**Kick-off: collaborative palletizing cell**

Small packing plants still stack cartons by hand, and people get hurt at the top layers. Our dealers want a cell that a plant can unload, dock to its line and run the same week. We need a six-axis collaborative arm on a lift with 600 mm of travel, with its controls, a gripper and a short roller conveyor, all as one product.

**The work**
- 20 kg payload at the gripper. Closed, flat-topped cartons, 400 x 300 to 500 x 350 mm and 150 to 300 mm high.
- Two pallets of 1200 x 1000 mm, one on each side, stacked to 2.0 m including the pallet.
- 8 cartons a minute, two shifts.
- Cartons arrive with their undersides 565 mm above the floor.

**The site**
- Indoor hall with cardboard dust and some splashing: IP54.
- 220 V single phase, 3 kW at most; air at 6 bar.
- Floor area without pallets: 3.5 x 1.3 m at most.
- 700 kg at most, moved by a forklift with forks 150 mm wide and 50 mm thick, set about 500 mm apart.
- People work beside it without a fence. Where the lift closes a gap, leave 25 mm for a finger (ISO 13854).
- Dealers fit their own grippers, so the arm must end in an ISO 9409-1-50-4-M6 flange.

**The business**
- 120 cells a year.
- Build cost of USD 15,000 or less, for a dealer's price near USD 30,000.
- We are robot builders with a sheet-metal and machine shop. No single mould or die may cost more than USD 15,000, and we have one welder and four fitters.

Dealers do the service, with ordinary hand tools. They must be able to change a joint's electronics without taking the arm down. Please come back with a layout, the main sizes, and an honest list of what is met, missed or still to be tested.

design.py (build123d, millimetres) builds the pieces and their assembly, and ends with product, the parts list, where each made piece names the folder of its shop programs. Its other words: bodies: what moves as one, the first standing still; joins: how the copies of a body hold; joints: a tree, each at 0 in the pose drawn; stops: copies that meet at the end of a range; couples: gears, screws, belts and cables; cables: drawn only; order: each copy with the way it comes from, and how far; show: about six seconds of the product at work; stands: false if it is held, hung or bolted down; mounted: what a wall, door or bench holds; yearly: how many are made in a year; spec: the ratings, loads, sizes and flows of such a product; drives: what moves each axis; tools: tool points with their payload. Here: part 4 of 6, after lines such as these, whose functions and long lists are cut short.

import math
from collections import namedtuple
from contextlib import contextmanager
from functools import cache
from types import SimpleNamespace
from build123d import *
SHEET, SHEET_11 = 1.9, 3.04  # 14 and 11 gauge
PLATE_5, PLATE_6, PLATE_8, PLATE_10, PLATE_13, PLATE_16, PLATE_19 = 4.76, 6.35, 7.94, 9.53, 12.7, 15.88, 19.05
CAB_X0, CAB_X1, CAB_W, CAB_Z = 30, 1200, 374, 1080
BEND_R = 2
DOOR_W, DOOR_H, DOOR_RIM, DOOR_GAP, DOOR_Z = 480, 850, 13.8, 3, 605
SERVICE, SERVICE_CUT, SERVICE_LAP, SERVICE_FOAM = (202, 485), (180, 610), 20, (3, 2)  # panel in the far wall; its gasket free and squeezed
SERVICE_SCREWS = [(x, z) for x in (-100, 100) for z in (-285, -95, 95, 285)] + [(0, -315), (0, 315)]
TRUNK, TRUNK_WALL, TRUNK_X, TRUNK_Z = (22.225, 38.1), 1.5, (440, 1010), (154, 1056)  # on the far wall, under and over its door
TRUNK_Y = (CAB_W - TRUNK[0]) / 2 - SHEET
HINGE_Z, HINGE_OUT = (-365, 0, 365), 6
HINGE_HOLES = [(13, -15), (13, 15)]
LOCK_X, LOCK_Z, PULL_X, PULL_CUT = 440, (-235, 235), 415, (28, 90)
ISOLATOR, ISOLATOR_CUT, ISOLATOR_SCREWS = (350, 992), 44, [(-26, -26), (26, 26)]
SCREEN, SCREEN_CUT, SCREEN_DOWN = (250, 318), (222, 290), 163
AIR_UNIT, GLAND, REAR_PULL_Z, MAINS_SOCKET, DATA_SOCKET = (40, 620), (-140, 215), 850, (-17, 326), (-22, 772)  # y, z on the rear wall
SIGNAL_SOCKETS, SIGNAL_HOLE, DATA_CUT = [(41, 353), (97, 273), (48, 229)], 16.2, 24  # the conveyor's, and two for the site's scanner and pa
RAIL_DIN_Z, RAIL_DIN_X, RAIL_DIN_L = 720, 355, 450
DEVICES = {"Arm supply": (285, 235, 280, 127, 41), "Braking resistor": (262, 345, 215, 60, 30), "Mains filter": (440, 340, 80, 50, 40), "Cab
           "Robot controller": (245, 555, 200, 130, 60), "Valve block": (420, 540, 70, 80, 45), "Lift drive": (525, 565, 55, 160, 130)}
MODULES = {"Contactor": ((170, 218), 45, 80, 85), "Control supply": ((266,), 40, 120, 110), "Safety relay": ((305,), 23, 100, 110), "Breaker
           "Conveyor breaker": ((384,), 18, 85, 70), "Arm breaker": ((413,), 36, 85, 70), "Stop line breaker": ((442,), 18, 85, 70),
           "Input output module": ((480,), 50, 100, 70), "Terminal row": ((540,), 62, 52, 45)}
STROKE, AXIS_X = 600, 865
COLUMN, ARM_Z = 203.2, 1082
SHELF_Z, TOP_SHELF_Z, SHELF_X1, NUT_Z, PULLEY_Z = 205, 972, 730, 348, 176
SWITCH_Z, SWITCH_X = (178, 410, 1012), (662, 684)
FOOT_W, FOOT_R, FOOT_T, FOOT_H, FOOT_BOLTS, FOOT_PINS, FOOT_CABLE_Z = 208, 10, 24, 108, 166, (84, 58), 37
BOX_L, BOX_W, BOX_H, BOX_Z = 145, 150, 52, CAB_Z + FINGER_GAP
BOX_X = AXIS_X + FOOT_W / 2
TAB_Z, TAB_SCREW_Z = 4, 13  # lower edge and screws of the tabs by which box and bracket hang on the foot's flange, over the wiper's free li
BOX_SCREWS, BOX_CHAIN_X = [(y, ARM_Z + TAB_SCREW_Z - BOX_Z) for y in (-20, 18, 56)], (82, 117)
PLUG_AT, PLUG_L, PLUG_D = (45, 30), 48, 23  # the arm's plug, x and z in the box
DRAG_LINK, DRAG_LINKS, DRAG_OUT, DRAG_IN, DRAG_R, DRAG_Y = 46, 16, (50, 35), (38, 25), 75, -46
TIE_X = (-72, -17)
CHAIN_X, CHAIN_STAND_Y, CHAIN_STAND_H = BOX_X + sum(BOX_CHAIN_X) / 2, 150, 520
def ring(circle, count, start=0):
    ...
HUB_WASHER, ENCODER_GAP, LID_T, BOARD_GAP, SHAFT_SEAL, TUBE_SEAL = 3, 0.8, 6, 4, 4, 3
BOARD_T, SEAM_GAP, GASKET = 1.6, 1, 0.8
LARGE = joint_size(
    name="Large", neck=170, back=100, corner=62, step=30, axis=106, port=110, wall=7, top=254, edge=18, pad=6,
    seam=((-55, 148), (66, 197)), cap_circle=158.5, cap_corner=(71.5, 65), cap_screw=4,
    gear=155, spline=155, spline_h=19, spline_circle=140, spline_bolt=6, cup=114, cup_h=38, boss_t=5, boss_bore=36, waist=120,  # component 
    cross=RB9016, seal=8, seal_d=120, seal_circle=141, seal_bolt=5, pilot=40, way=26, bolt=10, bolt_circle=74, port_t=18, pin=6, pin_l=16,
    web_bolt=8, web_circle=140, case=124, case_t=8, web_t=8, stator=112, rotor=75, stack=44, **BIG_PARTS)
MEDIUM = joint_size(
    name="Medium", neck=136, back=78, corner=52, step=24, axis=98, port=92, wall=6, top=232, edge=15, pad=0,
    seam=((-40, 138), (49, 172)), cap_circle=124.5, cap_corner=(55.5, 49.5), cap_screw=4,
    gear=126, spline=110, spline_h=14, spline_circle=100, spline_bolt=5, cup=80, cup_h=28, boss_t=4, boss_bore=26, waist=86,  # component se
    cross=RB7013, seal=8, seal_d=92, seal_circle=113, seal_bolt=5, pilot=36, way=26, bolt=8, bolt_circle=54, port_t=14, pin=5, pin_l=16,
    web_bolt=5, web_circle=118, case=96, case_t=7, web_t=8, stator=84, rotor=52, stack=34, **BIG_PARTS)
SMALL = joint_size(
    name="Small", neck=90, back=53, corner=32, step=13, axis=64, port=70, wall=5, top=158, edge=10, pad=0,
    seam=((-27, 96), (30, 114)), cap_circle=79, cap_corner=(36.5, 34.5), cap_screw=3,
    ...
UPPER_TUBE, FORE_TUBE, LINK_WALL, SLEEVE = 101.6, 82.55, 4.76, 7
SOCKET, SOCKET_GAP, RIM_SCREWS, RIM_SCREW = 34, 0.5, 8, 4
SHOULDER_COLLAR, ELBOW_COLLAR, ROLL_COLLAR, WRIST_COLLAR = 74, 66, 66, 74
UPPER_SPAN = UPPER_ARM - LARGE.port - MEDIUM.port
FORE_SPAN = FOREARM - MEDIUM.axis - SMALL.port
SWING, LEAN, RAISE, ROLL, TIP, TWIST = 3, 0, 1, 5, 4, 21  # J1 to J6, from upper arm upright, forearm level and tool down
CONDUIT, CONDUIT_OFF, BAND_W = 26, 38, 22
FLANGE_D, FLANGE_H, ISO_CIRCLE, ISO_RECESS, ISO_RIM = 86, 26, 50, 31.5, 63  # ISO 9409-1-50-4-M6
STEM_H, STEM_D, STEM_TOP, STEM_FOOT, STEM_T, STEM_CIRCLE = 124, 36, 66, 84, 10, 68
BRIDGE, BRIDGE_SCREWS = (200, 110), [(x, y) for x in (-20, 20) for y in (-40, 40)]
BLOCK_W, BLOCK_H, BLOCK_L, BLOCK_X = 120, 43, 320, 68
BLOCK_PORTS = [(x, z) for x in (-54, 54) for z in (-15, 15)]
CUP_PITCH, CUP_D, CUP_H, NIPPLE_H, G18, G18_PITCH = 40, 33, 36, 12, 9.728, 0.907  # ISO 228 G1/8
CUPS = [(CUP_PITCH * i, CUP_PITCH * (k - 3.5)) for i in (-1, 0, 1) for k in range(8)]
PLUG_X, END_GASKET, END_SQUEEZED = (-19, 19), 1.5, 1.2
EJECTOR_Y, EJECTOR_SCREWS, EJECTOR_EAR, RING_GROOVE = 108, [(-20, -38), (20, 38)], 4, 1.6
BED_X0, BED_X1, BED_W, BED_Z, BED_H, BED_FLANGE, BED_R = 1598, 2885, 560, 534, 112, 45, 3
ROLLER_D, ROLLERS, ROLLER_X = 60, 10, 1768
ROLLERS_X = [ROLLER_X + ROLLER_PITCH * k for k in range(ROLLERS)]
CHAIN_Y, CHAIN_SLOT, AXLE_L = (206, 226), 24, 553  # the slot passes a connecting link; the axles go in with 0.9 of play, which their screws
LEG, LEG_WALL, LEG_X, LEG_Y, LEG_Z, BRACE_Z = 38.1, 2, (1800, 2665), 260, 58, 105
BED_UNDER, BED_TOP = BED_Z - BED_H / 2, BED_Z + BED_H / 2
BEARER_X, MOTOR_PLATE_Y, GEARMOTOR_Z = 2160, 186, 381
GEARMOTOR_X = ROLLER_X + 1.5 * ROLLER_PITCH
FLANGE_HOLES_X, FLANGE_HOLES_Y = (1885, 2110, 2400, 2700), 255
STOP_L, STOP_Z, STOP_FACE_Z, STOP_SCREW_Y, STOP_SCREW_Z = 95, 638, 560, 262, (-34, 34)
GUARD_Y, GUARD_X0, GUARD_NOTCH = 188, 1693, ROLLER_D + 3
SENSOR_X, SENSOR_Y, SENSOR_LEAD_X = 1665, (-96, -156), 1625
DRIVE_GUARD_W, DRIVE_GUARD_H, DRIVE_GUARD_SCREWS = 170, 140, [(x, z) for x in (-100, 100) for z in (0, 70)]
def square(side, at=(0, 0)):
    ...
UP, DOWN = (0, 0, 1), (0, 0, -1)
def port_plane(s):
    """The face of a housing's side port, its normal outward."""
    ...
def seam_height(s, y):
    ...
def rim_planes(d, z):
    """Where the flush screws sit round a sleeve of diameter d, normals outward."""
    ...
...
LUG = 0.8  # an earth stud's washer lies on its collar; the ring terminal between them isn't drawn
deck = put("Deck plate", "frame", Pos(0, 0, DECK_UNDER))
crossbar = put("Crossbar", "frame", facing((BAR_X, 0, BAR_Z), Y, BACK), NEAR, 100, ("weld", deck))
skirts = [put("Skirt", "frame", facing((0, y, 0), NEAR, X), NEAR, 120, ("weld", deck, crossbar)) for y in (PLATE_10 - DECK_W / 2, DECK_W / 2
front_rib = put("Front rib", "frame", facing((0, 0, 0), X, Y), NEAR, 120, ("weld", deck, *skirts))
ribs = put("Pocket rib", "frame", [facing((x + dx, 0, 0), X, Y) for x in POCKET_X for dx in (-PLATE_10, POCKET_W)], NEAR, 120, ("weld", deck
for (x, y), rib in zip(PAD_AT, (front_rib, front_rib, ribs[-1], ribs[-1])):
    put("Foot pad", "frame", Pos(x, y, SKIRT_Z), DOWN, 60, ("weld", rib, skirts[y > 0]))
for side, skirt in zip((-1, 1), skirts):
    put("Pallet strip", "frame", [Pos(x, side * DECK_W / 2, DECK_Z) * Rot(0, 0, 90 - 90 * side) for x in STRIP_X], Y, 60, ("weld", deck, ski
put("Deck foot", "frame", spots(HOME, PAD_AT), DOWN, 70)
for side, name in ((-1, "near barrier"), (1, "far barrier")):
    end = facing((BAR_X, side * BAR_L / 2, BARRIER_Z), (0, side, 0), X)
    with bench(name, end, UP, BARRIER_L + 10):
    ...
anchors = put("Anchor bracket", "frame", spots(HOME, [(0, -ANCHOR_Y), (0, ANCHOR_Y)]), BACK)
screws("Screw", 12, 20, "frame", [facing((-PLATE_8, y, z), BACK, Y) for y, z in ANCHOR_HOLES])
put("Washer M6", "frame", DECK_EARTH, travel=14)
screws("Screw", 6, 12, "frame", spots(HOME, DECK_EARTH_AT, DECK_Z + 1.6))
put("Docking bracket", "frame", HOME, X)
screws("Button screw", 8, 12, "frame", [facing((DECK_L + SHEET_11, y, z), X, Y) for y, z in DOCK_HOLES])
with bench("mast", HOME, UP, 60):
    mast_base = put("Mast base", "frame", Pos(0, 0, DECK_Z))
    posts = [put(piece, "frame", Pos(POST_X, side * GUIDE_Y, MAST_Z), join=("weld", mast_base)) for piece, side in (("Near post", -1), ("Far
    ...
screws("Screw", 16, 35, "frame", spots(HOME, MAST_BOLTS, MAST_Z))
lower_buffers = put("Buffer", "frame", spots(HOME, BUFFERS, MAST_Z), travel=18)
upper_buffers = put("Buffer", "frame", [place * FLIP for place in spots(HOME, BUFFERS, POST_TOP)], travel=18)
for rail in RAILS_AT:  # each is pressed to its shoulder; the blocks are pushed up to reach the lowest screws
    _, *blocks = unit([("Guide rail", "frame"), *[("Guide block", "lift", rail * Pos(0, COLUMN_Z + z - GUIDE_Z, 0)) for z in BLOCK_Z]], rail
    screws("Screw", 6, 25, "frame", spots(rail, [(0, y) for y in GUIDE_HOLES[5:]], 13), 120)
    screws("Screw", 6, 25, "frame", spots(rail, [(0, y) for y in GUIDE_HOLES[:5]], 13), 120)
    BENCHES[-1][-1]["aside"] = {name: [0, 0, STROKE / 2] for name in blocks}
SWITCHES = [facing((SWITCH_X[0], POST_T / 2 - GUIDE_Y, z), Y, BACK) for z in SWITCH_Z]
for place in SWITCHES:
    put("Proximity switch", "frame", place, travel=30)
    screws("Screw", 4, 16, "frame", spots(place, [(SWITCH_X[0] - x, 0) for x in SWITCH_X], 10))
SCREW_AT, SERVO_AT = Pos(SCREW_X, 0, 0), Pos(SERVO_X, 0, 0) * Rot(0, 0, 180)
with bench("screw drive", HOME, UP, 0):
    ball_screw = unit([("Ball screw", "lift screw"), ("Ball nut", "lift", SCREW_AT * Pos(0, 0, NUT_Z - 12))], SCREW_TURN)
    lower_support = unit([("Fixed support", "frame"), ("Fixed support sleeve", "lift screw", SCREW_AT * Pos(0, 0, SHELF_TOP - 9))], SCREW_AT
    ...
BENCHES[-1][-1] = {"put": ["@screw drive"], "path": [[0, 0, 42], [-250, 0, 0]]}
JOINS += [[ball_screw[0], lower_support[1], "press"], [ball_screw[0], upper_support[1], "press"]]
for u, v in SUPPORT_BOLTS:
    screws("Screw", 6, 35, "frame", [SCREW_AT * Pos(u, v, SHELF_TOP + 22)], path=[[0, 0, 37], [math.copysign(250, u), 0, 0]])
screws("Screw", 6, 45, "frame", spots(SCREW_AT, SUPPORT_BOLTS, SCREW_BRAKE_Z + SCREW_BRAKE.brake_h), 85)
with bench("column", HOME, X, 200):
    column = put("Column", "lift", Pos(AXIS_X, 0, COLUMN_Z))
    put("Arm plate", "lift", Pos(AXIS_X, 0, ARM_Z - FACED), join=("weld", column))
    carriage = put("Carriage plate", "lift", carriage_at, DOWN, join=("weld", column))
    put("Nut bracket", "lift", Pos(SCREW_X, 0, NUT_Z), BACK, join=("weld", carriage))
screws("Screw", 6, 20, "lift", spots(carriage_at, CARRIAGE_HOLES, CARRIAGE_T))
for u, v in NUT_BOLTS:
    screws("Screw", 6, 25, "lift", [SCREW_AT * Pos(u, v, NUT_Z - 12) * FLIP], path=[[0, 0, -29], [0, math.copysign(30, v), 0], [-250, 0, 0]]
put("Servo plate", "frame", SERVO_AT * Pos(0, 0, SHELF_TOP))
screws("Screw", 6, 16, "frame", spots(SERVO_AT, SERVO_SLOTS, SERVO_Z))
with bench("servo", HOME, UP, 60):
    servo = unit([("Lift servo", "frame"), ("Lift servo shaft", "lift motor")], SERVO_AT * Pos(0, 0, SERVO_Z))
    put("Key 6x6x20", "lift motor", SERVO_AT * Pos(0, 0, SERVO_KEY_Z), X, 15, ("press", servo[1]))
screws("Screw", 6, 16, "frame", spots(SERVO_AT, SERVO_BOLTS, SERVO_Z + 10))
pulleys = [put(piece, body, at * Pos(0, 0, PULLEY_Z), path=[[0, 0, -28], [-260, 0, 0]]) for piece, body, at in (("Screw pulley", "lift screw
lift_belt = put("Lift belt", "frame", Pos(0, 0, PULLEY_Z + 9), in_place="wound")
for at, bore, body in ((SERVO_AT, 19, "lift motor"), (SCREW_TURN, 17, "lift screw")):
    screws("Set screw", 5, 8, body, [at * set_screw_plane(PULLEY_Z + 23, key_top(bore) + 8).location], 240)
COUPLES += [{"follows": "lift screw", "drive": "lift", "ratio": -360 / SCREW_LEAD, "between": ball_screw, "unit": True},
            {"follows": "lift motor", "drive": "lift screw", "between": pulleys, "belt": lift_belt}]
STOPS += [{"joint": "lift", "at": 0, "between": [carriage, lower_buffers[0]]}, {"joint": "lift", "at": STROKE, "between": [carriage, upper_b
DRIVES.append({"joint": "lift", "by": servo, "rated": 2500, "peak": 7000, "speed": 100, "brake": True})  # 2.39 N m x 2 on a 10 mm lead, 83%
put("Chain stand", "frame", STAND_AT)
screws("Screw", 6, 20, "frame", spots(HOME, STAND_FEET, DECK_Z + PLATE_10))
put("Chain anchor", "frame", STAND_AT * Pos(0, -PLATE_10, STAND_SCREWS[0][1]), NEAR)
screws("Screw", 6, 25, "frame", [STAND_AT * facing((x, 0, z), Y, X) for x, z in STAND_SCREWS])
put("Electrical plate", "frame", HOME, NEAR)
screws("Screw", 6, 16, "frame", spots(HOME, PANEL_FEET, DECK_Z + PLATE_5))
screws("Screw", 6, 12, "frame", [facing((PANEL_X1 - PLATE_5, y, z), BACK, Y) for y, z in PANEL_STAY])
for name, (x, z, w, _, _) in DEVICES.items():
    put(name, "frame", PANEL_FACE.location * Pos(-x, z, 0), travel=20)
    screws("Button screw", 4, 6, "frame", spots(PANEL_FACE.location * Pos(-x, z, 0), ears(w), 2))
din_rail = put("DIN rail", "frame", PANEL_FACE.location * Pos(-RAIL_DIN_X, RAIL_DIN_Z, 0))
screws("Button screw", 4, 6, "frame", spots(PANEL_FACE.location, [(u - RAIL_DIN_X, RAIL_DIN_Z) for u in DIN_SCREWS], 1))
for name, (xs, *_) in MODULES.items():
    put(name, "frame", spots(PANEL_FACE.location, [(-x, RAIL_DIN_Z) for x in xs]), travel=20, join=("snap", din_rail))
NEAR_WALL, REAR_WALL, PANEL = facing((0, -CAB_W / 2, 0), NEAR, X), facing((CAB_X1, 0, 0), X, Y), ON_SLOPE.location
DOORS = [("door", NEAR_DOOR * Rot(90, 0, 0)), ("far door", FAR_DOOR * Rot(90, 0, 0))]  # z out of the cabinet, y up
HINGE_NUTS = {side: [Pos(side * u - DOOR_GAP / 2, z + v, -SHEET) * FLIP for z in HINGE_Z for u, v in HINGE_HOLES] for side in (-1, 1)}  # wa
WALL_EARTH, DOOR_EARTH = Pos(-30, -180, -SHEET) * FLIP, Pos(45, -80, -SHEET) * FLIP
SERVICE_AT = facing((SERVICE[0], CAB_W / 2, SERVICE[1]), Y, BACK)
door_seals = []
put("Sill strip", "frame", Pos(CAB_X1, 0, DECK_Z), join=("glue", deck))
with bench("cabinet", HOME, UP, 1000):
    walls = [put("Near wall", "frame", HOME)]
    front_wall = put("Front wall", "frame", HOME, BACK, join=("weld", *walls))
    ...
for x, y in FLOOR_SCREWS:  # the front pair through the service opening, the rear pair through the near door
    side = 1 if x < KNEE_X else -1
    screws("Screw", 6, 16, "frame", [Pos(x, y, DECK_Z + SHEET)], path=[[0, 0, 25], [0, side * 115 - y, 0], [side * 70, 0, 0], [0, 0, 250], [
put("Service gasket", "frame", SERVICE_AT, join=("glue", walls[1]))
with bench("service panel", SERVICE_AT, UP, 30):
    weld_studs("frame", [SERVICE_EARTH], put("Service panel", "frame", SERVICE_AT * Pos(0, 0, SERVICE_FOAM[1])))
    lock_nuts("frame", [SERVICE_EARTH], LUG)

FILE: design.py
screws("Button screw", 4, 10, "frame", spots(SERVICE_AT, SERVICE_SCREWS, SERVICE_FOAM[1] + SHEET))
put("Air unit", "frame", REAR_WALL * Pos(*AIR_UNIT, 0))
screws("Button screw", 4, 8, "frame", spots(REAR_WALL, AIR_SCREWS, 3))

# ---------------------------------------------------------------- arm: each joint's housing frame, and its output's
FOOT_AT = Pos(AXIS_X, 0, ARM_Z)
PORT = {s.name: port_plane(s).location for s in SIZES.values()}
OUT1 = FOOT_AT * Pos(0, 0, FOOT_H)
J1 = OUT1 * Rot(0, 0, SWING)
OUT2 = J1 * PORT["Large"]
J2 = OUT2 * Rot(0, 0, 180 + LEAN)
ARM_ROOT = J2 * PORT["Large"]
ARM_TIP = ARM_ROOT * Pos(0, 0, UPPER_SPAN) * FLIP
J3 = ARM_TIP * PORT["Medium"].inverse()
OUT3 = J3 * Rot(0, 0, -90 - RAISE)
J4 = OUT3 * PORT["Medium"].inverse()
OUT4 = J4 * Rot(0, 0, ROLL)
FORE_ROOT, FORE_TIP = OUT4 * FLIP, OUT4 * Pos(0, 0, -FORE_SPAN)
J5 = FORE_TIP * PORT["Small"].inverse()
OUT5 = J5 * Rot(0, 0, 90 - TIP)
J6 = OUT5 * PORT["Small"].inverse()
OUT6 = J6 * Rot(0, 0, -TWIST)

Joint = namedtuple("Joint", "name size at body out driven")  # body carries the housing, driven the output
ARM = [Joint("base", LARGE, J1, "shoulder", OUT1, "lift"), Joint("shoulder", LARGE, J2, "upper arm", OUT2, "shoulder"),
       Joint("elbow", MEDIUM, J3, "upper arm", OUT3, "elbow"), Joint("forearm roll", MEDIUM, J4, "elbow", OUT4, "forearm"),
       Joint("wrist", SMALL, J5, "forearm", OUT5, "wrist"), Joint("flange", SMALL, J6, "wrist", OUT6, "hand")]
# lengths of: output screws, collar screws, web screws, circular spline's screws, seal ring's screws, brake screws, board's screws, cap screws, set screws
Lengths = namedtuple("Lengths", "output collar web spline seal brake board cap set")
LENGTHS = {"Large": Lengths(50, 30, 50, 30, 16, 40, 70, 16, 6), "Medium": Lengths(40, 25, 25, 25, 16, 40, 70, 16, 6), "Small": Lengths(30, 20, 16, 12, 10, 30, 55, 12, 5)}
# Ratio; rated and peak N m and degrees a second at the joint. Rated is the lesser of motor x ratio x 0.8 and what the gear bears on average:
# 819, 281 and 64 N m for sizes 45, 32 and 20. The motors are wound for 3730, 3600 and 5000 rpm, where they induce 46, 45 and 45 V.
# Their rated power gives the rated torque up to 90, 120 and 215 degrees a second, and less from there to the top speed.
GEARING = {"Large": (160, 760, 1000, 140), "Medium": (120, 281, 459, 180), "Small": (100, 64, 107, 300)}
PARTS = {j.name: {} for j in ARM}


def dowel(s, body, frame, holder):
    put(f"Dowel {s.pin}x{s.pin_l}", body, frame * Pos(*s.pin_at[0], -s.pin_l / 2), travel=20, join=("press", holder))


def bearing(b, inner, outer, place, way):
    """Both rings of a bearing, each on its body."""
    return unit([(f"Bearing {b.name} inner ring", inner), (f"Bearing {b.name} outer ring", outer)], place, way)


def build_motor(j):
    """The motor cartridge: case, stator, rotor, bearings, brake, encoder, seals and wave generator."""
    s, at, rotor, got = j.size, j.at, j.name + " rotor", PARTS[j.name]
    n, long = s.name, LENGTHS[s.name]
    case = put(f"{n} motor case", j.body, at)
    put(f"{s.family} lead bush", j.body, at * lead_plane(s).location * Pos(0, 0, -0.5), travel=10, join=("glue", case))
    got["stator"] = put(f"{n} stator", j.body, at, travel=80, join=("glue", case))
    put(f"{s.family} wave spring", j.body, at * Pos(0, 0, s.front_z - 1.5), travel=80)
    with bench(f"{j.name} rotor", at, UP, 130):
        shaft = put(f"{n} rotor shaft", rotor, at)
        got["magnets"] = put(f"{n} magnet ring", rotor, at * Pos(0, 0, s.stator_z), travel=110, join=("glue", shaft))
        front, _ = bearing(s.front, rotor, j.body, at * Pos(0, 0, s.front_z), DOWN)
    put(f"{n} bearing plate", j.body, at)
    screws("Screw", 3, 16, j.body, spots(at, s.plate_bolts, s.carrier_z))
    rear, _ = bearing(s.bearing, rotor, j.body, at * Pos(0, 0, s.rear_z), UP)
    _, disc = unit([(f"{n} brake", j.body), (f"{n} brake disc", rotor)], at * Pos(0, 0, s.brake_z), travel=45)
    JOINS.extend([[front, shaft, "press"], [rear, shaft, "press"], [disc, shaft, "glue"]])  # hubs and encoder rings take a retaining compound that a puller parts
    screws("Set screw", s.post, long.set, rotor, [at * set_screw_plane(s.hub_z - 3, s.nose / 2 - FLAT + long.set).location])
    put(f"{s.family} motor encoder ring", rotor, at * Pos(0, 0, s.hub_z), travel=10, join=("glue", shaft))
    put(f"{s.family} encoder reader", j.body, at * Pos(0, 0, s.reader_z), travel=20)
    screws("Screw", s.brake_bolt, long.brake, j.body, spots(at, s.brake_bolts, s.reader_z + BOARD_T))
    put(f"{s.family} shaft seal", j.body, at * Pos(0, 0, s.front_z - 1.5) * FLIP, travel=45, join=("press", case))
    got["cam"] = put(f"{n} wave generator", rotor, at, DOWN, 40, ("glue", shaft))
    screws("Set screw", s.post, long.set, rotor, [at * set_screw_plane(s.shaft_z + s.hub_h / 2, s.nose / 2 - FLAT + long.set).location])
    put(f"{s.family} tube seal", rotor, at * Pos(0, 0, s.shaft_z - 0.5) * FLIP, travel=10, join=("press", got["cam"]))


def fit_gear(j, link):
    """The gear is built in its case, and bolted to the link that it drives from inside its cup; the motor then plugs into the cup, its flange on liquid gasket."""
    s, n, got, long = j.size, j.size.name, PARTS[j.name], LENGTHS[j.size.name]
    dowel(s, j.driven, j.out, link)
    with bench(f"{j.name} gear", j.at, UP, 20):
        put(f"{n} gear case", j.body, j.at)
        inner, _ = bearing(s.cross, j.driven, j.body, j.at * Pos(0, 0, s.seal), DOWN)
        clamp = put(f"{n} seal ring", j.body, j.at, DOWN, 20)
        screws("Flush screw", s.seal_bolt, long.seal, j.body, [j.at * plane.location for plane in seal_screw_planes(s)])
        put(f"{n} lip seal", j.body, j.at * Pos(0, 0, SEAM_GAP + 0.5), DOWN, 20, ("press", clamp))
        hub = put(f"{n} output hub", j.driven, j.out, DOWN, 40, ("press", inner))
        put(f"{n} hub washer", j.driven, j.out * Pos(0, 0, s.hub_top), travel=70)
        dowel(s, j.driven, j.out * Pos(0, 0, s.floor + s.boss_t - s.pin_l / 2), hub)
        _, got["cup"] = unit([(f"{n} circular spline", j.body), (f"{n} flexspline", j.driven, j.out)], j.at, travel=70)
        screws("Screw", s.spline_bolt, long.spline, j.body, spots(j.at, s.spline_bolts, s.gear_h))
    screws("Screw", s.bolt, long.output, j.driven, spots(j.out, s.bolts, s.floor + s.boss_t))
    got["tube"] = put(f"{n} wire tube", j.driven, j.out, travel=90, join=("glue", hub))
    with bench(f"{j.name} motor", j.at, UP, s.board_z):
        build_motor(j)
    put(f"{s.family} output encoder ring", j.driven, j.out * Pos(0, 0, s.ring_z), travel=20, join=("glue", got["tube"]))

def put_housing(j, way=UP):
    PARTS[j.name]["housing"] = put(f"{j.size.name} housing", j.body, j.at, way, j.size.board_z + 10)
    return PARTS[j.name]["housing"]


def close_joint(j):
    """From the cap's side: the screws through web and motor flange into the gear case, then carrier, board, cable plate and cap."""
    s, at, n, got, long = j.size, j.at, j.size.name, PARTS[j.name], LENGTHS[j.size.name]
    screws("Screw", s.web_bolt, long.web, j.body, spots(at, s.web_bolts, s.web_z))
    with bench(f"{j.name} carrier", at, UP, 60):
        carrier = put(f"{s.family} board carrier", j.body, at * Pos(0, 0, s.carrier_z))
        inner, outer = bearing(s.steady, j.driven, j.body, at * Pos(0, 0, s.lid_z), DOWN)
    JOINS.extend([[outer, carrier, "press"], [inner, got["tube"], "glue"]])
    put(f"{s.family} tube cap", j.driven, at * Pos(0, 0, s.board_z + 1), travel=10, join=("press", got["tube"]))
    put(f"{s.family} gap pad", j.body, at * Pos(0, 0, s.lid_z + LID_T), travel=10, join=("glue", carrier))
    put(f"Spacer {s.post}x{BOARD_GAP}", j.body, spots(at, s.posts, s.lid_z + LID_T), travel=10)
    put(f"{s.family} drive board", j.body, at * Pos(0, 0, s.board_z), travel=40)
    put(f"Spacer {s.post}x{s.tie_h}", j.body, spots(at, s.posts, s.board_z + BOARD_T), travel=10)
    put(f"{s.family} cable plate", j.body, at * Pos(0, 0, s.tie_z), travel=20)
    screws("Screw", s.post, long.board, j.body, spots(at, s.posts, s.tie_z + TIE_T))
    put(f"{n} cap gasket", j.body, at, join=("glue", got["housing"]), in_place="poured")
    put(f"{n} cap", j.body, at, travel=110)
    put(f"Screw M{s.cap_screw}x{long.cap}", j.body, [at * Pos(x, y, seam_height(s, y) + 2 * s.cap_screw - 1) for x, y in s.cap_high + s.cap_low], travel=120)


def fit_collar(piece, s, body, port, housing):
    dowel(s, body, port, housing)
    collar = put(piece, body, port, travel=20)
    screws("Screw", s.bolt, LENGTHS[s.name].collar, body, spots(port, s.bolts, s.collar_t))
    return collar


def rim_screws(body, frame, tube, height):
    screws("Flush screw", RIM_SCREW, 12, body, [frame * plane.location * Pos(0, 0, -RIM_SINK) for plane in rim_planes(tube + 2 * SLEEVE, height - SOCKET / 2)])


def conduit_clamp(piece, body, frame, tube, link, travel):
    band, _ = unit([(piece, body), ("Conduit holder", body, frame * Pos(tube / 2 + 12, 0, 0))], frame, travel=travel)
    JOINS.append([band, link, "clamp"])
    return frame * Pos(tube / 2 + CONDUIT_OFF, 0, 0)


base, shoulder, elbow, roll, wrist, tool = ARM
put("Dowel 8x20", "lift", spots(FOOT_AT, FOOT_PIN_AT, -10), travel=20, join=("press", "Arm plate-1"))
foot = put("Foot", "lift", FOOT_AT, travel=20)
screws("Screw", 12, 40, "lift", spots(FOOT_AT, square(FOOT_BOLTS), FOOT_T))
fit_gear(base, foot)
put_housing(base)
close_joint(base)
fit_gear(shoulder, PARTS["base"]["housing"])
put_housing(shoulder)
close_joint(shoulder)

# Housings, collars and tube of a link are bonded into one spare part. Board, encoders and brake come out from the cap's side.
# For a motor or a gear the joint is unplugged and parted at the web's screws, with the arm beyond it in a sling.
shoulder_collar = fit_collar("Shoulder collar", LARGE, "upper arm", ARM_ROOT, PARTS["shoulder"]["housing"])
upper_tube = put("Upper arm tube", "upper arm", ARM_ROOT * Pos(0, 0, SHOULDER_COLLAR - SOCKET), travel=45, join=("glue", shoulder_collar))
rim_screws("upper arm", ARM_ROOT, UPPER_TUBE, SHOULDER_COLLAR)
UPPER_CLAMP = conduit_clamp("Upper arm band", "upper arm", ARM_ROOT * Pos(0, 0, UPPER_SPAN - ELBOW_COLLAR - BAND_W / 2 - 3), UPPER_TUBE, upper_tube, 70)
with bench("elbow housing", ARM_ROOT, UP, 45):
    elbow_collar = fit_collar("Elbow collar", MEDIUM, "upper arm", ARM_TIP, put_housing(elbow))
JOINS.append([elbow_collar, upper_tube, "glue"])
rim_screws("upper arm", ARM_TIP, UPPER_TUBE, ELBOW_COLLAR)
with bench("elbow drive", J3, DOWN, 190):
    fit_gear(elbow, put_housing(roll))
close_joint(elbow)
with bench("forearm roll drive", J4, DOWN, 190):
    roll_collar = put("Roll collar", "forearm", FORE_ROOT)
    fit_gear(roll, roll_collar)
close_joint(roll)

fore_tube = put("Forearm tube", "forearm", FORE_ROOT * Pos(0, 0, ROLL_COLLAR - SOCKET), travel=45, join=("glue", roll_collar))
rim_screws("forearm", FORE_ROOT, FORE_TUBE, ROLL_COLLAR)
FORE_CLAMPS = [conduit_clamp("Forearm band", "forearm", FORE_ROOT * Pos(0, 0, z) * Rot(0, 0, 180), FORE_TUBE, fore_tube, FORE_SPAN - z)
               for z in (ROLL_COLLAR + BAND_W / 2 + 3, FORE_SPAN - WRIST_COLLAR - BAND_W / 2 - 3)]
with bench("wrist housing", FORE_ROOT, UP, 45):
    wrist_collar = fit_collar("Wrist collar", SMALL, "forearm", FORE_TIP, put_housing(wrist))
JOINS.append([wrist_collar, fore_tube, "glue"])
rim_screws("forearm", FORE_TIP, FORE_TUBE, WRIST_COLLAR)
with bench("wrist drive", J5, DOWN, 130):
    fit_gear(wrist, put_housing(tool))
close_joint(wrist)
with bench("flange drive", J6, DOWN, 130):
    tool_flange = put("Tool flange", "hand", OUT6)
    fit_gear(tool, tool_flange)
close_joint(tool)
SHOULDER_CLIP = J2 * Pos(LARGE.body / 2, -16, LARGE.axis + 12) * Rot(-90, 0, 0)
put("Conduit clip", "upper arm", SHOULDER_CLIP, X, join=("glue", PARTS["shoulder"]["housing"]))

for j in ARM:
    (ratio, rated, peak, speed), got = GEARING[j.size.name], PARTS[j.name]
    rides = j in (base, shoulder)  # these two housings turn; the other four stand and turn their outputs
    bent = 90 - RAISE - LEAN
    hinge(j.name, *((j.driven, j.body) if rides else (j.body, j.driven)), j.at, range=[-165 - bent, 165 - bent] if j is elbow else [-360, 360])
    hinge(j.name + " rotor", j.body, j.name + " rotor", j.at * Pos(0, 0, j.size.stator_z))
    COUPLES.append({"follows": j.name + " rotor", "drive": j.name, "ratio": ratio if rides else -ratio, "between": [got["cam"], got["cup"]], "unit": True})
    DRIVES.append({"joint": j.name, "by": [got["stator"], got["magnets"]], "rated": rated, "peak": peak, "speed": speed, "brake": True})

# ---------------------------------------------------------------- cable box and conduit bracket
BOX_AT = Pos(BOX_X, 0, BOX_Z)
BOX_GLAND_AT = BOX_AT * facing((BOX_GLAND[0], -BOX_W / 2, BOX_GLAND[1]), NEAR, X)
BOX_EARTH, ARM_PLUG_AT = BOX_AT * Pos(40, 45, BOX_H - SHEET_11) * FLIP, BOX_AT * Pos(PLUG_AT[0], 0, PLUG_AT[1])
with bench("cable box", HOME, UP, DRAG_LINKS * DRAG_LINK + 40):
    cable_box = put("Cable box", "lift", BOX_AT)
    weld_studs("lift", [BOX_EARTH], cable_box)
    lock_nuts("lift", [BOX_EARTH], LUG)
    put("Arm plug", "lift", ARM_PLUG_AT, DOWN, join=("glue", cable_box))
    put("Conduit gland", "lift", BOX_GLAND_AT, travel=20)
    put("Gland nut M32", "lift", BOX_GLAND_AT * Pos(0, 0, -SHEET_11 - 5), DOWN, 15)
    put("Drag chain", "lift", Pos(CHAIN_X, 0, BOX_Z + BOX_CHAIN_Z), DOWN)
    screws("Button screw", 5, 16, "lift", [BOX_AT * facing((x, side * BOX_W / 2, BOX_CHAIN_Z), (0, side, 0), X) for side in (-1, 1) for x in BOX_CHAIN_X])
screws("Screw", 6, 12, "lift", [BOX_AT * facing((SHEET_11, y, z), X, Y) for y, z in BOX_SCREWS])
put("Foot grommet", "lift", FOOT_AT * facing((FOOT_W / 2, 0, FOOT_CABLE_Z), X, Y), travel=38, join=("press", foot, cable_box))
put("Conduit bracket", "lift", FOOT_AT, path=[[0, -5, 0], [-60, -40, 0]])
screws("Screw", 6, 12, "lift", [FOOT_AT * facing((x, -FOOT_W / 2 - PLATE_5, TAB_SCREW_Z), NEAR, X) for x in TIE_X])

# ---------------------------------------------------------------- doors: hooked in behind their stops, then hinged
for (name, at), seal in zip(DOORS, door_seals):
    locks = [f"{name} {which} lock" for which in ("lower", "upper")]
    with bench(name, at, UP, 0):
        door = put("Door", name, at)
        corners = [(i * (DOOR_W / 2 - BEND_R - SHEET), k * (DOOR_H / 2 - BEND_R - SHEET)) for i, k in ((1, 1), (-1, 1), (-1, -1), (1, -1))]
        put("Corner seal", name, [at * Pos(DOOR_W / 2 + x, y, 0) * Rot(0, 0, 90 * k) for k, (x, y) in enumerate(corners)], join=("glue", door), in_place="poured")
        weld_studs(name, [at * DOOR_EARTH], door)
        clinch_nuts(4, name, [at * place for place in HINGE_NUTS[1]], door)
        lock_nuts(name, [at * DOOR_EARTH], LUG)
        put("Flush pull", name, at * Pos(PULL_X, 0, 0), join=("snap", door))
        for lock, z in zip(locks, LOCK_Z):
            place = at * Pos(LOCK_X, z, 0)
            barrel = unit([("Lock body", name), ("Lock spindle", lock)], place, travel=30)
            put("Panel nut M22", name, place * Pos(0, 0, -SHEET - 4), DOWN, 25)
            put("Lock cam", lock, place * Pos(0, 0, -STOP_DEPTH), DOWN, 10)
            screws("Button screw", 6, 8, lock, [place * Pos(0, 0, -STOP_DEPTH - 3) * FLIP])
            hinge(lock, name, lock, place, range=[0, 90], holds_by=barrel)
    BENCHES[-1][-1] = {"put": ["@" + name], "turn": {"at": point(at, DOOR_W + STOP_OUT - STOP_ANGLE, 0, -STOP_DEPTH), "axis": heading(at, Y), "angle": 4},
                       "path": [heading(at, (-14, 0, 0.7)), heading(at, (0, 0, 80))]}
    for z in HINGE_Z:
        pin = at * Pos(-DOOR_GAP / 2, z, 0)
        unit([("Hinge wall leaf", "frame"), ("Hinge door leaf", name)], pin)
        for side, body in ((-1, "frame"), (1, name)):
            screws("Flush screw", 4, 10, body, spots(pin, [(side * u, v) for u, v in HINGE_HOLES], 5))
    hinge(name, "frame", name, at * Pos(-DOOR_GAP / 2, 0, HINGE_OUT), NEAR, range=[0, 165], after={lock: 90 for lock in locks})
    STOPS.append({"joint": name, "at": 0, "between": [door, seal]})

# ---------------------------------------------------------------- gripper
STEM_AT = OUT6 * Pos(0, 0, -FLANGE_H)
BRIDGE_AT = STEM_AT * Pos(0, 0, -STEM_H - PLATE_6)
BLOCKS_AT = [BRIDGE_AT * Pos(side * BLOCK_X, 0, -BLOCK_H / 2) for side in (-1, 1)]
put("Bore plug", "hand", STEM_AT * Pos(0, 0, 4.2), DOWN, 20, ("press", tool_flange))
put("Dowel 6x16", "hand", STEM_AT * Pos(*ISO_PIN[0], -8), DOWN, 20, ("press", tool_flange))
put("Stem", "hand", STEM_AT, DOWN, 20)
for u, v in ISO_BOLTS:
    screws("Screw", 6, 20, "hand", [STEM_AT * Pos(u, v, -STEM_T) * FLIP], path=[heading(STEM_AT, (0, 0, -24)), heading(STEM_AT, (2 * u, 2 * v, 0))])
with bench("gripper", STEM_AT, DOWN, 20):
    put("Bridge plate", "hand", BRIDGE_AT)
    for at in BLOCKS_AT:
        put("Vacuum block", "hand", at, DOWN)
        screws("Screw", 5, 12, "hand", spots(at, BRIDGE_SCREWS, BLOCK_H / 2 + PLATE_6))
        for side in (-1, 1):
            end = at * facing((0, side * BLOCK_L / 2, 0), (0, side, 0), X)
            put("End gasket", "hand", end)
            put("End plate", "hand", end * Pos(0, 0, END_SQUEEZED))
            screws("Button screw", 4, 16, "hand", spots(end, BLOCK_PORTS, END_SQUEEZED + PLATE_6))
            put("Port plug", "hand", spots(end, [(x, 0) for x in PLUG_X], END_SQUEEZED + PLATE_6), travel=10)
        seat = at * Pos(0, EJECTOR_Y, BLOCK_H / 2)
        put("O-ring 12x2", "hand", seat * Pos(0, 0, RING_GROOVE / 2))
        put("Ejector", "hand", seat)
        screws("Screw", 4, 10, "hand", spots(seat, EJECTOR_SCREWS, EJECTOR_EAR))
        nipples = put("Cup nipple", "hand", spots(at, CUPS, -BLOCK_H / 2), DOWN, 10)
        cups = put("Suction cup", "hand", spots(at, CUPS, -BLOCK_H / 2 - NIPPLE_H), DOWN, 12)
        JOINS += [[cup, nipple, "press"] for cup, nipple in zip(cups, nipples)]
for u, v in STEM_BOLTS:
    screws("Screw", 6, 16, "hand", [STEM_AT * Pos(u, v, STEM_T - STEM_H)], path=[heading(STEM_AT, (0, 0, 45)), heading(STEM_AT, (6 * u, 6 * v, 0))])

# ---------------------------------------------------------------- conveyor: its stand and rails are welded in a jig
MOTOR_PLATE_AT = facing((GEARMOTOR_X, MOTOR_PLATE_Y, GEARMOTOR_Z), NEAR, X)
GEARMOTOR_AT = MOTOR_PLATE_AT * Pos(0, 0, PLATE_6)
CONTROL_AT = Pos(sum(FLANGE_HOLES_X[:2]) / 2, -FLANGE_HOLES_Y, BED_UNDER)
CONTROL_LID = CONTROL_AT * facing((0, FLANGE_HOLES_Y - BED_W / 2 + 4, 0), NEAR, X)
SENSORS_AT = [Pos(SENSOR_X, y, STOP_Z) for y in SENSOR_Y]
with bench("conveyor", HOME, X, 300):
    far_rail = put("Bed rail", "frame", Pos(0, 0, BED_Z))
    far_legs = put("Leg", "frame", [Pos(x, LEG_Y, LEG_Z + PLATE_13) for x in LEG_X], DOWN, join=("weld", far_rail))
    put("Long brace", "frame", facing((LEG_X[0] + LEG / 2, LEG_Y, BRACE_Z), X, Y), Y, join=("weld", *far_legs))
    ties = [[put("Docking tie" if (x, z) == (LEG_X[0], BRACE_Z) else "Cross tie", "frame", facing((x, TIE_SPAN / 2, z), NEAR, X), join=("weld", leg))
             for z in (BRACE_Z, BED_UNDER - LEG / 2)] for x, leg in zip(LEG_X, far_legs)]
    near_legs = [put("Leg", "frame", Pos(x, -LEG_Y, LEG_Z + PLATE_13), NEAR, join=("weld", *pair)) for x, pair in zip(LEG_X, ties)]
    put("Long brace", "frame", facing((LEG_X[0] + LEG / 2, -LEG_Y, BRACE_Z), X, Y), BACK, join=("weld", *near_legs))
    near_rail = put("Bed rail", "frame", Pos(0, 0, BED_Z) * Rot(180, 0, 0), DOWN, join=("weld", *near_legs))
    bearer = put("Bearer", "frame", facing((BEARER_X, LEG_Y, BED_UNDER - LEG / 2), NEAR, X), NEAR, join=("weld", far_rail, near_rail))
    put("Motor plate", "frame", MOTOR_PLATE_AT, NEAR, 120, ("weld", ties[0][1], bearer))
    put("Chain tray", "frame", HOME, X, BED_X1 - GUARD_X0, ("weld", far_rail))
    RAIL_END_Y = BED_IN - (BED_FLANGE - SHEET_11) / 2
    put("Rail end", "frame", facing((GUARD_X0 - PLATE_10 - 1, RAIL_END_Y, BED_Z), X, Y), BACK, 60, ("weld", far_rail))  # keeps fingers out of the chains' case
    for side, rail in ((1, far_rail), (-1, near_rail)):
        put("Rail end", "frame", facing((BED_X0, side * RAIL_END_Y, BED_Z), X, (0, side, 0)), DOWN, 20, ("weld", rail))
    for leg, (x, y) in zip(far_legs + near_legs, [(x, side * LEG_Y) for side in (1, -1) for x in LEG_X]):
        put("Leg plate", "frame", Pos(x, y, LEG_Z), DOWN, join=("weld", leg))
    clinch_nuts(5, "frame", [Pos(x, FLANGE_HOLES_Y, BED_TOP - SHEET_11) * FLIP for x in FLANGE_HOLES_X], far_rail)
    clinch_nuts(5, "frame", [Pos(x, -FLANGE_HOLES_Y, BED_UNDER + SHEET_11) for x in FLANGE_HOLES_X[:2]], near_rail)
    for k, (x, y) in enumerate([(x, side * LEG_Y) for side in (1, -1) for x in LEG_X], 1):
        with bench(f"conveyor foot {k}", HOME, DOWN, 50):
            put("Conveyor foot", "frame", Pos(x, y, 0))
            put("Nut M12", "frame", Pos(x, y, LEG_Z - 10.8), travel=60)
    rollers = []
    for k, x in enumerate(ROLLERS_X, 1):
        at = facing((x, 0, BED_Z), Y, X)
        rollers.append(unit([("Roller", f"roller {k}"), ("Roller axle", "frame")], at, X, BED_X1 - x + ROLLER_D)[0])
        screws("Screw", 8, 16, "frame", [at * Pos(0, 0, BED_W / 2), at * FLIP * Pos(0, 0, BED_W / 2)])
        hinge(f"roller {k}", "frame", f"roller {k}", at, DOWN)
    gearmotor = unit([("Gearmotor", "frame"), ("Gearmotor shaft", "conveyor drive")], GEARMOTOR_AT)
    screws("Screw", 6, 16, "frame", [place * FLIP for place in spots(MOTOR_PLATE_AT, GEARMOTOR_BOLTS)], 130)
    SPROCKET_AT = facing((GEARMOTOR_X, CHAIN_Y[0], GEARMOTOR_Z), Y, X)
    sprocket = put("Drive sprocket", "conveyor drive", SPROCKET_AT, travel=25)
    screws("Set screw", 5, 8, "conveyor drive", [SPROCKET_AT * set_screw_plane(-9, 7.5 - FLAT + 8).location])
    hinge("conveyor", "frame", "conveyor drive", GEARMOTOR_AT)
    DRIVES.append({"joint": "conveyor", "by": gearmotor, "rated": 9, "peak": 15, "speed": 540, "brake": False})  # 120 W, 15:1: 0.28 m/s
    drive_chain = put("Drive chain", "frame", facing((GEARMOTOR_X, CHAIN_Y[0], GEARMOTOR_Z), NEAR, X), in_place="wound")
    COUPLES += [{"follows": f"roller {k + 1}", "drive": "conveyor", "between": [rollers[k], sprocket], "belt": drive_chain} for k in (1, 2)]
    for k in (0, *range(2, ROLLERS - 1)):  # a loop from each roller to the next, on the two rows in turn
        loop = put("Roller chain", "frame", facing((ROLLERS_X[k], CHAIN_Y[1 - k % 2], BED_Z), NEAR, X), in_place="wound")
        led, leader = (k + 1, k) if k else (0, 1)
        COUPLES.append({"follows": f"roller {led + 1}", "drive": f"roller {leader + 1}", "between": [rollers[led], rollers[leader]], "belt": loop})
    put("Drive guard", "frame", MOTOR_PLATE_AT * FLIP, NEAR, 150)
    screws("Button screw", 5, 8, "frame", spots(MOTOR_PLATE_AT * FLIP, DRIVE_GUARD_SCREWS, SHEET))
    put("Chain guard", "frame", HOME)
    screws("Button screw", 5, 8, "frame", spots(HOME, [(x, FLANGE_HOLES_Y) for x in FLANGE_HOLES_X], BED_TOP + SHEET))
    with bench("end stop", HOME, BACK, 110):
        end_stop = put("End stop", "frame", HOME)
        clinch_nuts(4, "frame", [place * FLIP for at in SENSORS_AT for place in spots(at, SENSOR_SCREWS, -SHEET_11)], end_stop)
    put("Grommet", "frame", [Pos(SENSOR_LEAD_X, y, STOP_Z) for y in SENSOR_Y], travel=15, join=("press", end_stop))
    screws("Screw", 8, 12, "frame", [facing((BED_X0 - SHEET_11, side * STOP_SCREW_Y, BED_Z + z), BACK, Y) for side in (-1, 1) for z in STOP_SCREW_Z])
    for at in SENSORS_AT:
        put("Sensor bracket", "frame", at)
        screws("Button screw", 4, 8, "frame", spots(at, SENSOR_SCREWS, SHEET_11))
        put("Carton sensor", "frame", at * facing((0, 0, 21), X, Y), travel=35)
        put("Thin nut M12", "frame", at * facing((-SHEET_11 - 4, 0, 21), X, Y), DOWN, 30)
    unit([("Speed box", "frame"), ("Speed box keypad", "frame", CONTROL_LID * Pos(-8, -62, 0)), ("Speed box switch", "frame", CONTROL_LID * Pos(5, -175, 0))], CONTROL_AT, DOWN, 40)
    screws("Button screw", 5, 8, "frame", [place * FLIP for place in spots(CONTROL_AT, [(-CONTROL_EAR, 0), (CONTROL_EAR, 0)], -2)])
DOCK_BOLTS_AT = [facing((DOCK_X, y, BRACE_Z), BACK, Y) for y in DOCK_Y]
screws("Screw", 6, 55, "frame", [place * Pos(0, 0, -LEG) * FLIP for place in DOCK_BOLTS_AT])
lock_nuts("frame", DOCK_BOLTS_AT, SHEET_11)


# ================================================================ cables and hoses
# Mains, 220 V 14 A: cord - gland - isolator - breaker C16 with 30 mA earth leakage trip - filter - terminal row. The cord is wired to the site's outlet.
#   From the row: control supply, and both contactors in series. Behind them: arm supply, lift drive, and through a breaker C4 and the mains socket the speed box with its 120 W gearmotor.
#   Earth: from the gland to its own stud on the rear wall, to the deck and on to the row; a strap to each door and the service panel;
#   a wire through the drag chain to a stud in the cable box, for column and arm; the conveyor's through its lead.
# 48 V 42 A, arm supply: breaker C25 - terminal row, with the chopper across it (54 V on 1 ohm: 2900 W, where a joint gives back 1950 W at most) -
#   2 x 4 mm2 in PTFE through drag chain and arm plug to the boards of J1 to J4 - 15 A fuse on J4's board - 2 x 1.5 mm2 to J5 and J6.
#   The controller keeps the six joints' draw under the supply's 2000 W, and under 1250 W while the lift runs.
#   Each board drives its motor, pulses its brake down to 24 V and feeds its encoder with 5 V. Rated and peak amperes:
#   big board 42 and 60, for the large motors' 41 and 54 and the medium ones' 21 and 33, through 4 mm2 in PTFE; small board 8 and 14, for 7.6 and 13.4, through 1 mm2.
# 48 V 2.5 A, stop line: breaker C3 - safety relay - third core of the power lead - each board's gate supply, logic and brake. The bus can't feed these.
# 24 V 5 A, control supply: controller and through it the touch screen, input output module, safety relay, the lift drive's logic, fan.
#   Module inputs: push buttons, lift switches, carton sensors, vacuum switches, the site's sensors. Outputs: lamps, both valves, the relay's reset, the speed box's start.
# Lift drive: servo power with brake, encoder, and the brake on the screw. Data: network socket - controller - module - lift drive - J1 ... J6.
# Stop button: two channels to the safety relay. Its four contacts cut the coil of each contactor, the lift drive's safe torque off with the 24 V of both lift brakes, and the stop line.
#   So all motors lose their torque and all brakes close, whatever the drives feed back; the ejectors' check valves keep the vacuum.
# Air, 6 bar: filter regulator - valve block - drag chain - conduit - ejectors; one hose makes vacuum, the other blows off at 0.5 bar. 48 cups hold some 700 N at -0.6 bar.
#   Inside the conduit, hoses, sensor lead and the Y pieces that part them for the two blocks aren't drawn
CABLES = []
BLACK_LEAD, POWER, DATA, AIR, BLOW = "black rubber", "orange rubber", "green rubber", "#e8e8e4 plastic", "#2a62c8 plastic"
CONTROL = "#3a3d42 rubber"  # sheathed, two to five cores: 24 V, its return and the signals


def via(body, frame, at, way):
    return [body, point(frame, *at), heading(frame, tuple(Vector(*way).normalized()))]


def backward(stops):
    return [[body, at, [-v for v in way]] for body, at, way in stops[::-1]]


def cable(d, finish, stops):
    CABLES.append({"d": d, "finish": finish, "through": stops})


def arch(body, frame, a, b, z, radius, up=UP):
    """Rises at a, crosses over and comes down at b; a and b are (x, y), and the bends begin at height z."""
    across = (Vector(*b) - Vector(*a)).normalized()
    radius = min(radius, (Vector(*b) - Vector(*a)).length / 2 - 0.2)
    crown = [Vector(*a, z + radius) + across * radius, Vector(*b, z + radius) - across * radius]
    return [via(body, frame, (*a, z), up), *[via(body, frame, tuple(p), tuple(across)) for p in crown], via(body, frame, (*b, z), DOWN)]


def smooth(stops):
    """Through (body, point), each taking its direction from its neighbours."""
    p = [Vector(*at) for _, at in stops]
    ways = [((p[k] - p[k - 1]).normalized() if k else Vector()) + ((p[k + 1] - p[k]).normalized() if k + 1 < len(p) else Vector()) for k in range(len(p))]
    return [via(body, HOME, at, tuple(way)) for (body, at), way in zip(stops, ways)]


# ---------------------------------------------------------------- inside the arm
SOCKET_H = 9
GAUGE = {"power": (7, 4.5, POWER), "data": (4, 3, DATA)}  # diameter up to J4, diameter beyond it, colour


def beside(kind, s):
    """How far from the wire tube's axis a cable lies."""
    return {"power": 2.2, "data": -3.6}[kind] * (0.68 if s is SMALL else 1)


def stop_tail(j, socket):
    """The power lead's third core parts from it above the plug, and ends in the stop line's socket."""
    s, end = j.size, sockets(j.size.board)["stop line"]
    cable(1.6, CONTROL, [*arch(j.body, j.at, socket, end, s.board_z + SOCKET_H + 4, 5), via(j.body, j.at, (*end, s.board_z + SOCKET_H), DOWN)])


def up_the_tube(j, kind, d):
    s, x = j.size, beside(kind, j.size)
    socket = sockets(s.board)["wrist power" if j is roll and kind == "power" else "tube " + kind]
    if kind == "power":
        stop_tail(j, socket)
    return [via(j.body, j.at, (x, 0, s.board_z - 20), UP), *arch(j.body, j.at, (x, 0), socket, s.tie_z - 5, 3.1 * d), via(j.body, j.at, (*socket, s.board_z + SOCKET_H), DOWN)]

def out_of_port(j, kind, d):
    s, x, bend = j.size, beside(kind, j.size) * 1.2, 3.1 * d
    socket, gap = sockets(s.board)["port " + kind], (x, s.case / 2 + (3 if s is SMALL else 6))
    if kind == "power":
        stop_tail(j, socket)
    return [via(j.body, j.at, (*socket, s.board_z + SOCKET_H), UP), *arch(j.body, j.at, socket, gap, max(s.tie_z - 5, s.board_z + SOCKET_H + 1), bend),
            via(j.body, j.at, (*gap, s.axis + bend), DOWN), via(j.body, j.at, (x, gap[1] + bend, s.axis), Y), via(j.body, j.at, (x, s.port - 2, s.axis), Y)]


def board_lead(j, name, start, angle, rim, d, lane=0, pitch=0):
    """From start (radius, z) at that angle, out and up past the board's rim, and over to its socket. The motor's three take the lanes -1, 0 and 1."""
    s, (x, y) = j.size, sockets(j.size.board)[name]
    (u, v), = ring(2, 1, angle)
    socket, z, bend = (x + lane * pitch, y), start[1] + d * (0.6 - 0.9 * abs(lane)) * (pitch > 0), 3.1 * d
    first, second, out = [(u * r - v * lane * apart * d, v * r + u * lane * apart * d) for r, apart in ((start[0], 0.52), (rim - bend, 0.52), (rim, 0.6))]
    cable(d, BLACK_LEAD, [via(j.body, j.at, (*first, z), (u, v, 0)), via(j.body, j.at, (*second, z), (u, v, 0)), via(j.body, j.at, (*out, z + bend), UP),
                          *arch(j.body, j.at, out, socket, s.board_z + SOCKET_H + 1, bend), via(j.body, j.at, (*socket, s.board_z + SOCKET_H), DOWN)])


for j in ARM:
    s = j.size
    d, pitch = (1.6, 3.96) if s is SMALL else (2.9, 5.7)
    for lane in (-1, 0, 1):
        board_lead(j, "motor", (s.stator / 2 - 3, s.pilot_z - s.lead / 2), -90, max(s.case / 2 + 3.1 * d, s.board.d / 2 + 2 * d) + d * (lane == 0), d, lane, pitch)
    board_lead(j, "brake", (s.brake / 2, s.carrier_z + 3), 20, s.board.d / 2 + 1.5, 1.6)
    board_lead(j, "encoder", (s.brake / 2, s.reader_z + 0.8), 160, s.board.d / 2 + 1.5, 1.6)

# ---------------------------------------------------------------- electrical plate
PLATE = PANEL_FACE.location
CLEAR_OF_UNITS = 150  # how far from the plate leads cross over


def terminal(name, along=0, copy=0):
    """Where a lead meets a unit on the plate: (x, y, z) in the plate's frame."""
    if name in DEVICES:
        x, z, w, h, d = DEVICES[name]
        return (along * (w / 2 - 8) - x, z - h / 2 + 5, d - 8)
    xs, w, h, d = MODULES[name]
    return (along * (w / 2 - 5) - xs[copy], RAIL_DIN_Z + (h / 2 - 2) * (-1 if along <= 0 else 1), 0.7 * d)


def leaving(name, along=0, copy=0):
    x, y, z = terminal(name, along, copy)
    return [via("frame", PLATE, (x, y, z), UP), via("frame", PLATE, (x, y, CLEAR_OF_UNITS - 12), UP)]


def link(d, finish, a, b):
    a, b = terminal(*a), terminal(*b)
    cable(d, finish, [via("frame", PLATE, a, UP), *arch("frame", PLATE, a[:2], b[:2], CLEAR_OF_UNITS - 3 * d, 3.5 * d), via("frame", PLATE, b, DOWN)])


def wire(d, finish, start, middle, end):
    """From a part in the cabinet, start = (frame, point, way), through points of the cabinet to a unit on the plate."""
    first, last = via("frame", *start), backward(leaving(*end))
    cable(d, finish, [first, *smooth([("frame", first[1]), *[("frame", p) for p in middle], ("frame", last[0][1])])[1:-1], *last])


for d, finish, a, b in [(6, BLACK_LEAD, ("Breaker", -1), ("Mains filter", 1)), (6, BLACK_LEAD, ("Mains filter", 0.3), ("Terminal row", 0)),
                        (6, BLACK_LEAD, ("Terminal row", 1), ("Contactor", 1, 0)), (5, BLACK_LEAD, ("Contactor", 0, 0), ("Contactor", 0.2, 1)),
                        (6, BLACK_LEAD, ("Contactor", -1, 1), ("Arm supply", 1)), (5, BLACK_LEAD, ("Contactor", 0, 1), ("Lift drive", 1)),
                        (4, BLACK_LEAD, ("Terminal row", 0.3), ("Control supply", 1)), (5, BLACK_LEAD, ("Contactor", -0.5, 1), ("Conveyor breaker", -1)),
                        (7, POWER, ("Arm supply", -1), ("Arm breaker", -1)), (7, POWER, ("Arm breaker", 1), ("Terminal row", 0.6)), (7, POWER, ("Terminal row", -0.8), ("Braking resistor", -1)),
                        (3, POWER, ("Arm breaker", 0.3), ("Stop line breaker", 1)), (3, POWER, ("Stop line breaker", -1), ("Safety relay", -0.5)), (3, POWER, ("Safety relay", 0.35), ("Terminal row", 0.8)),
                        (5, "yellow rubber", ("Safety relay", -0.2), ("Lift drive", 0.1)),
                        (5, CONTROL, ("Control supply", 0), ("Robot controller", -1)), (4, CONTROL, ("Control supply", 0.2), ("Safety relay", 1)), (4, CONTROL, ("Control supply", -1), ("Input output module", -1)),
                        (4, CONTROL, ("Safety relay", 0.1), ("Contactor", 0.3, 0)), (4, CONTROL, ("Safety relay", -1), ("Contactor", 1, 1)), (4, CONTROL, ("Input output module", 0), ("Valve block", 1)),
                        (4, CONTROL, ("Input output module", 0.8), ("Safety relay", 0.6)), (4, CONTROL, ("Control supply", -0.2), ("Lift drive", 0.7)),
                        (4, DATA, ("Robot controller", -0.6), ("Input output module", -0.5)), (4, DATA, ("Input output module", -0.8), ("Lift drive", 0.4))]:
    link(d, finish, a, b)
INSIDE = ((0, 0, -38), DOWN)
wire(5, "yellow rubber", (stop_at, *INSIDE), [(150, 108, 755), (260, 70, 700)], ("Safety relay", 0))
for k, at in enumerate(buttons_at[:1]):
    wire(4, CONTROL, (at, *INSIDE), [(140, 42, 765), (380, 50, 785)], ("Input output module", 0.1))
for a, b in zip(buttons_at, buttons_at[1:]):
    cable(4, CONTROL, [via("frame", a, *INSIDE), via("frame", a, (0, -38, -68), NEAR), via("frame", b, (0, 0, -38), UP)])
for k, at in enumerate(spots(HOME, ROOF_HOLES, CAB_Z)):
    x, y = ROOF_HOLES[k]
    wire(4, CONTROL, (at, *INSIDE), [(x, y * 0.8, 960), (450, 40, 830)], ("Input output module", 0.3 + 0.2 * k))
wire(6, BLACK_LEAD, (PANEL, (-SCREEN_DOWN, 60, -42), DOWN), [(280, 70, 860), (280, 70, 600)], ("Robot controller", 0))
wire(4, CONTROL, (FAN_AT, (0, 60, -27), Y), [(70, 10, 380), (230, 60, 600)], ("Control supply", -0.5))
wire(8, BLACK_LEAD, (NEAR_WALL, (ISOLATOR[0] - 10, ISOLATOR[1], -55), DOWN), [(335, -50, 960), (340, 40, 830)], ("Breaker", 1))
wire(8, POWER, (SERVO_AT, (0, -54, SERVO_Z + 122), NEAR), [(520, 100, 390), (525, 70, 470)], ("Lift drive", -0.2))
wire(5, DATA, (SERVO_AT, (0, -54, SERVO_Z + 106), NEAR), [(535, 120, 380), (540, 80, 470)], ("Lift drive", -1))
wire(4, BLACK_LEAD, (SCREW_AT, (-SCREW_BRAKE.brake / 2, 0, SCREW_BRAKE_Z + 10), BACK), [(580, 20, 995), (550, 70, 850), (545, 70, 540)], ("Lift drive", -0.4))
for at, z in zip(SWITCHES, SWITCH_Z):
    wire(3, BLACK_LEAD, (at, (8, 0, 5), X), [(592, -92, z), (450, -70, z) if z < SHELF_Z else (570, -70, z + 5 if z < 500 else z - 60), *([(425, 10, 260)] if z < SHELF_Z else [(560, 30, z + 30 if z < 500 else 820)]), (470, 60, 680)], ("Input output module", -0.3))


def trunked(which, y, z):
    """Through the lower (0) or upper (1) trunking, from the rear to the front; y and z are its place in the section."""
    return [(x, TRUNK_Y + y, TRUNK_Z[which] + z) for x in (TRUNK_X[1] + 20, TRUNK_X[1] - 10, TRUNK_X[0] + 10, TRUNK_X[0] - 20)]


# Every lead and hose that passes the carriage lies in a trunking: mains and sockets in the lower one; air, network and all that goes to the drag chain in the upper.
cable(11, BLACK_LEAD, smooth([("frame", p) for p in [(1660, -400, 6), (1580, -400, 6), (1460, -398, 7), (1418, -392, 30), (1404, -392, 112), (1397, -372, 143), (1390, -325, 139), (1360, -220, 137), (1290, -150, 195), (1240, GLAND[0], GLAND[1]), (1215, *GLAND), (1175, *GLAND), (1155, *GLAND),
                                                      (1118, -100, 200), (1120, 0, 168), (1138, 110, 150), (1105, 170, 144), *trunked(0, 0, -10.5), (370, 158, 146), (322, 140, 190), (310, 150, 300), (310, 165, 500), (310, 160, 820), (330, 90, 945), (358, -30, 988),
                                                      (ISOLATOR[0] + 10, -100, ISOLATOR[1]), (ISOLATOR[0] + 10, -CAB_W / 2 + 55, ISOLATOR[1])]]))
wire(7, BLACK_LEAD, (REAR_WALL, (*MAINS_SOCKET, -38), DOWN), [(1128, 15, 305), (1130, 115, 215), (1100, 168, 160), *trunked(0, -4, 0), (380, 145, 165), (360, 105, 260), (365, 80, 700), (380, 50, 770)], ("Conveyor breaker", 1))
for k, (at, lane) in enumerate(zip(SIGNAL_SOCKETS, ((5, 2), (4, 9), (-3, 10)))):
    wire(4, CONTROL, (REAR_WALL, (*at, -20), DOWN), [(1150, at[0] + 18, at[1] - 12), (1135 + 5 * k, 150, 200), (1090, 176, 166), *trunked(0, *lane), (392 + 5 * k, 150, 168), (392 + 5 * k, 115, 260), (450 + 5 * k, 70, 620)],
         ("Input output module", -0.6 - 0.15 * k))
wire(10, BLOW, (REAR_WALL, (*AIR_UNIT, 0), DOWN), [(1180, *AIR_UNIT), (1135, 70, 660), (1125, 140, 800), (1110, 172, 980), (1075, 177, 1035), *trunked(1, 3.5, -11), (385, 150, 1035), (378, 125, 950), (410, 90, 600)], ("Valve block", 0))
wire(4, DATA, (REAR_WALL, (*DATA_SOCKET, -24), DOWN), [(1150, 0, 790), (1125, 130, 930), (1080, 164, 1030), *trunked(1, -6, -11.5), (392, 145, 1035), (350, 115, 900), (270, 80, 560)], ("Robot controller", 0.5))
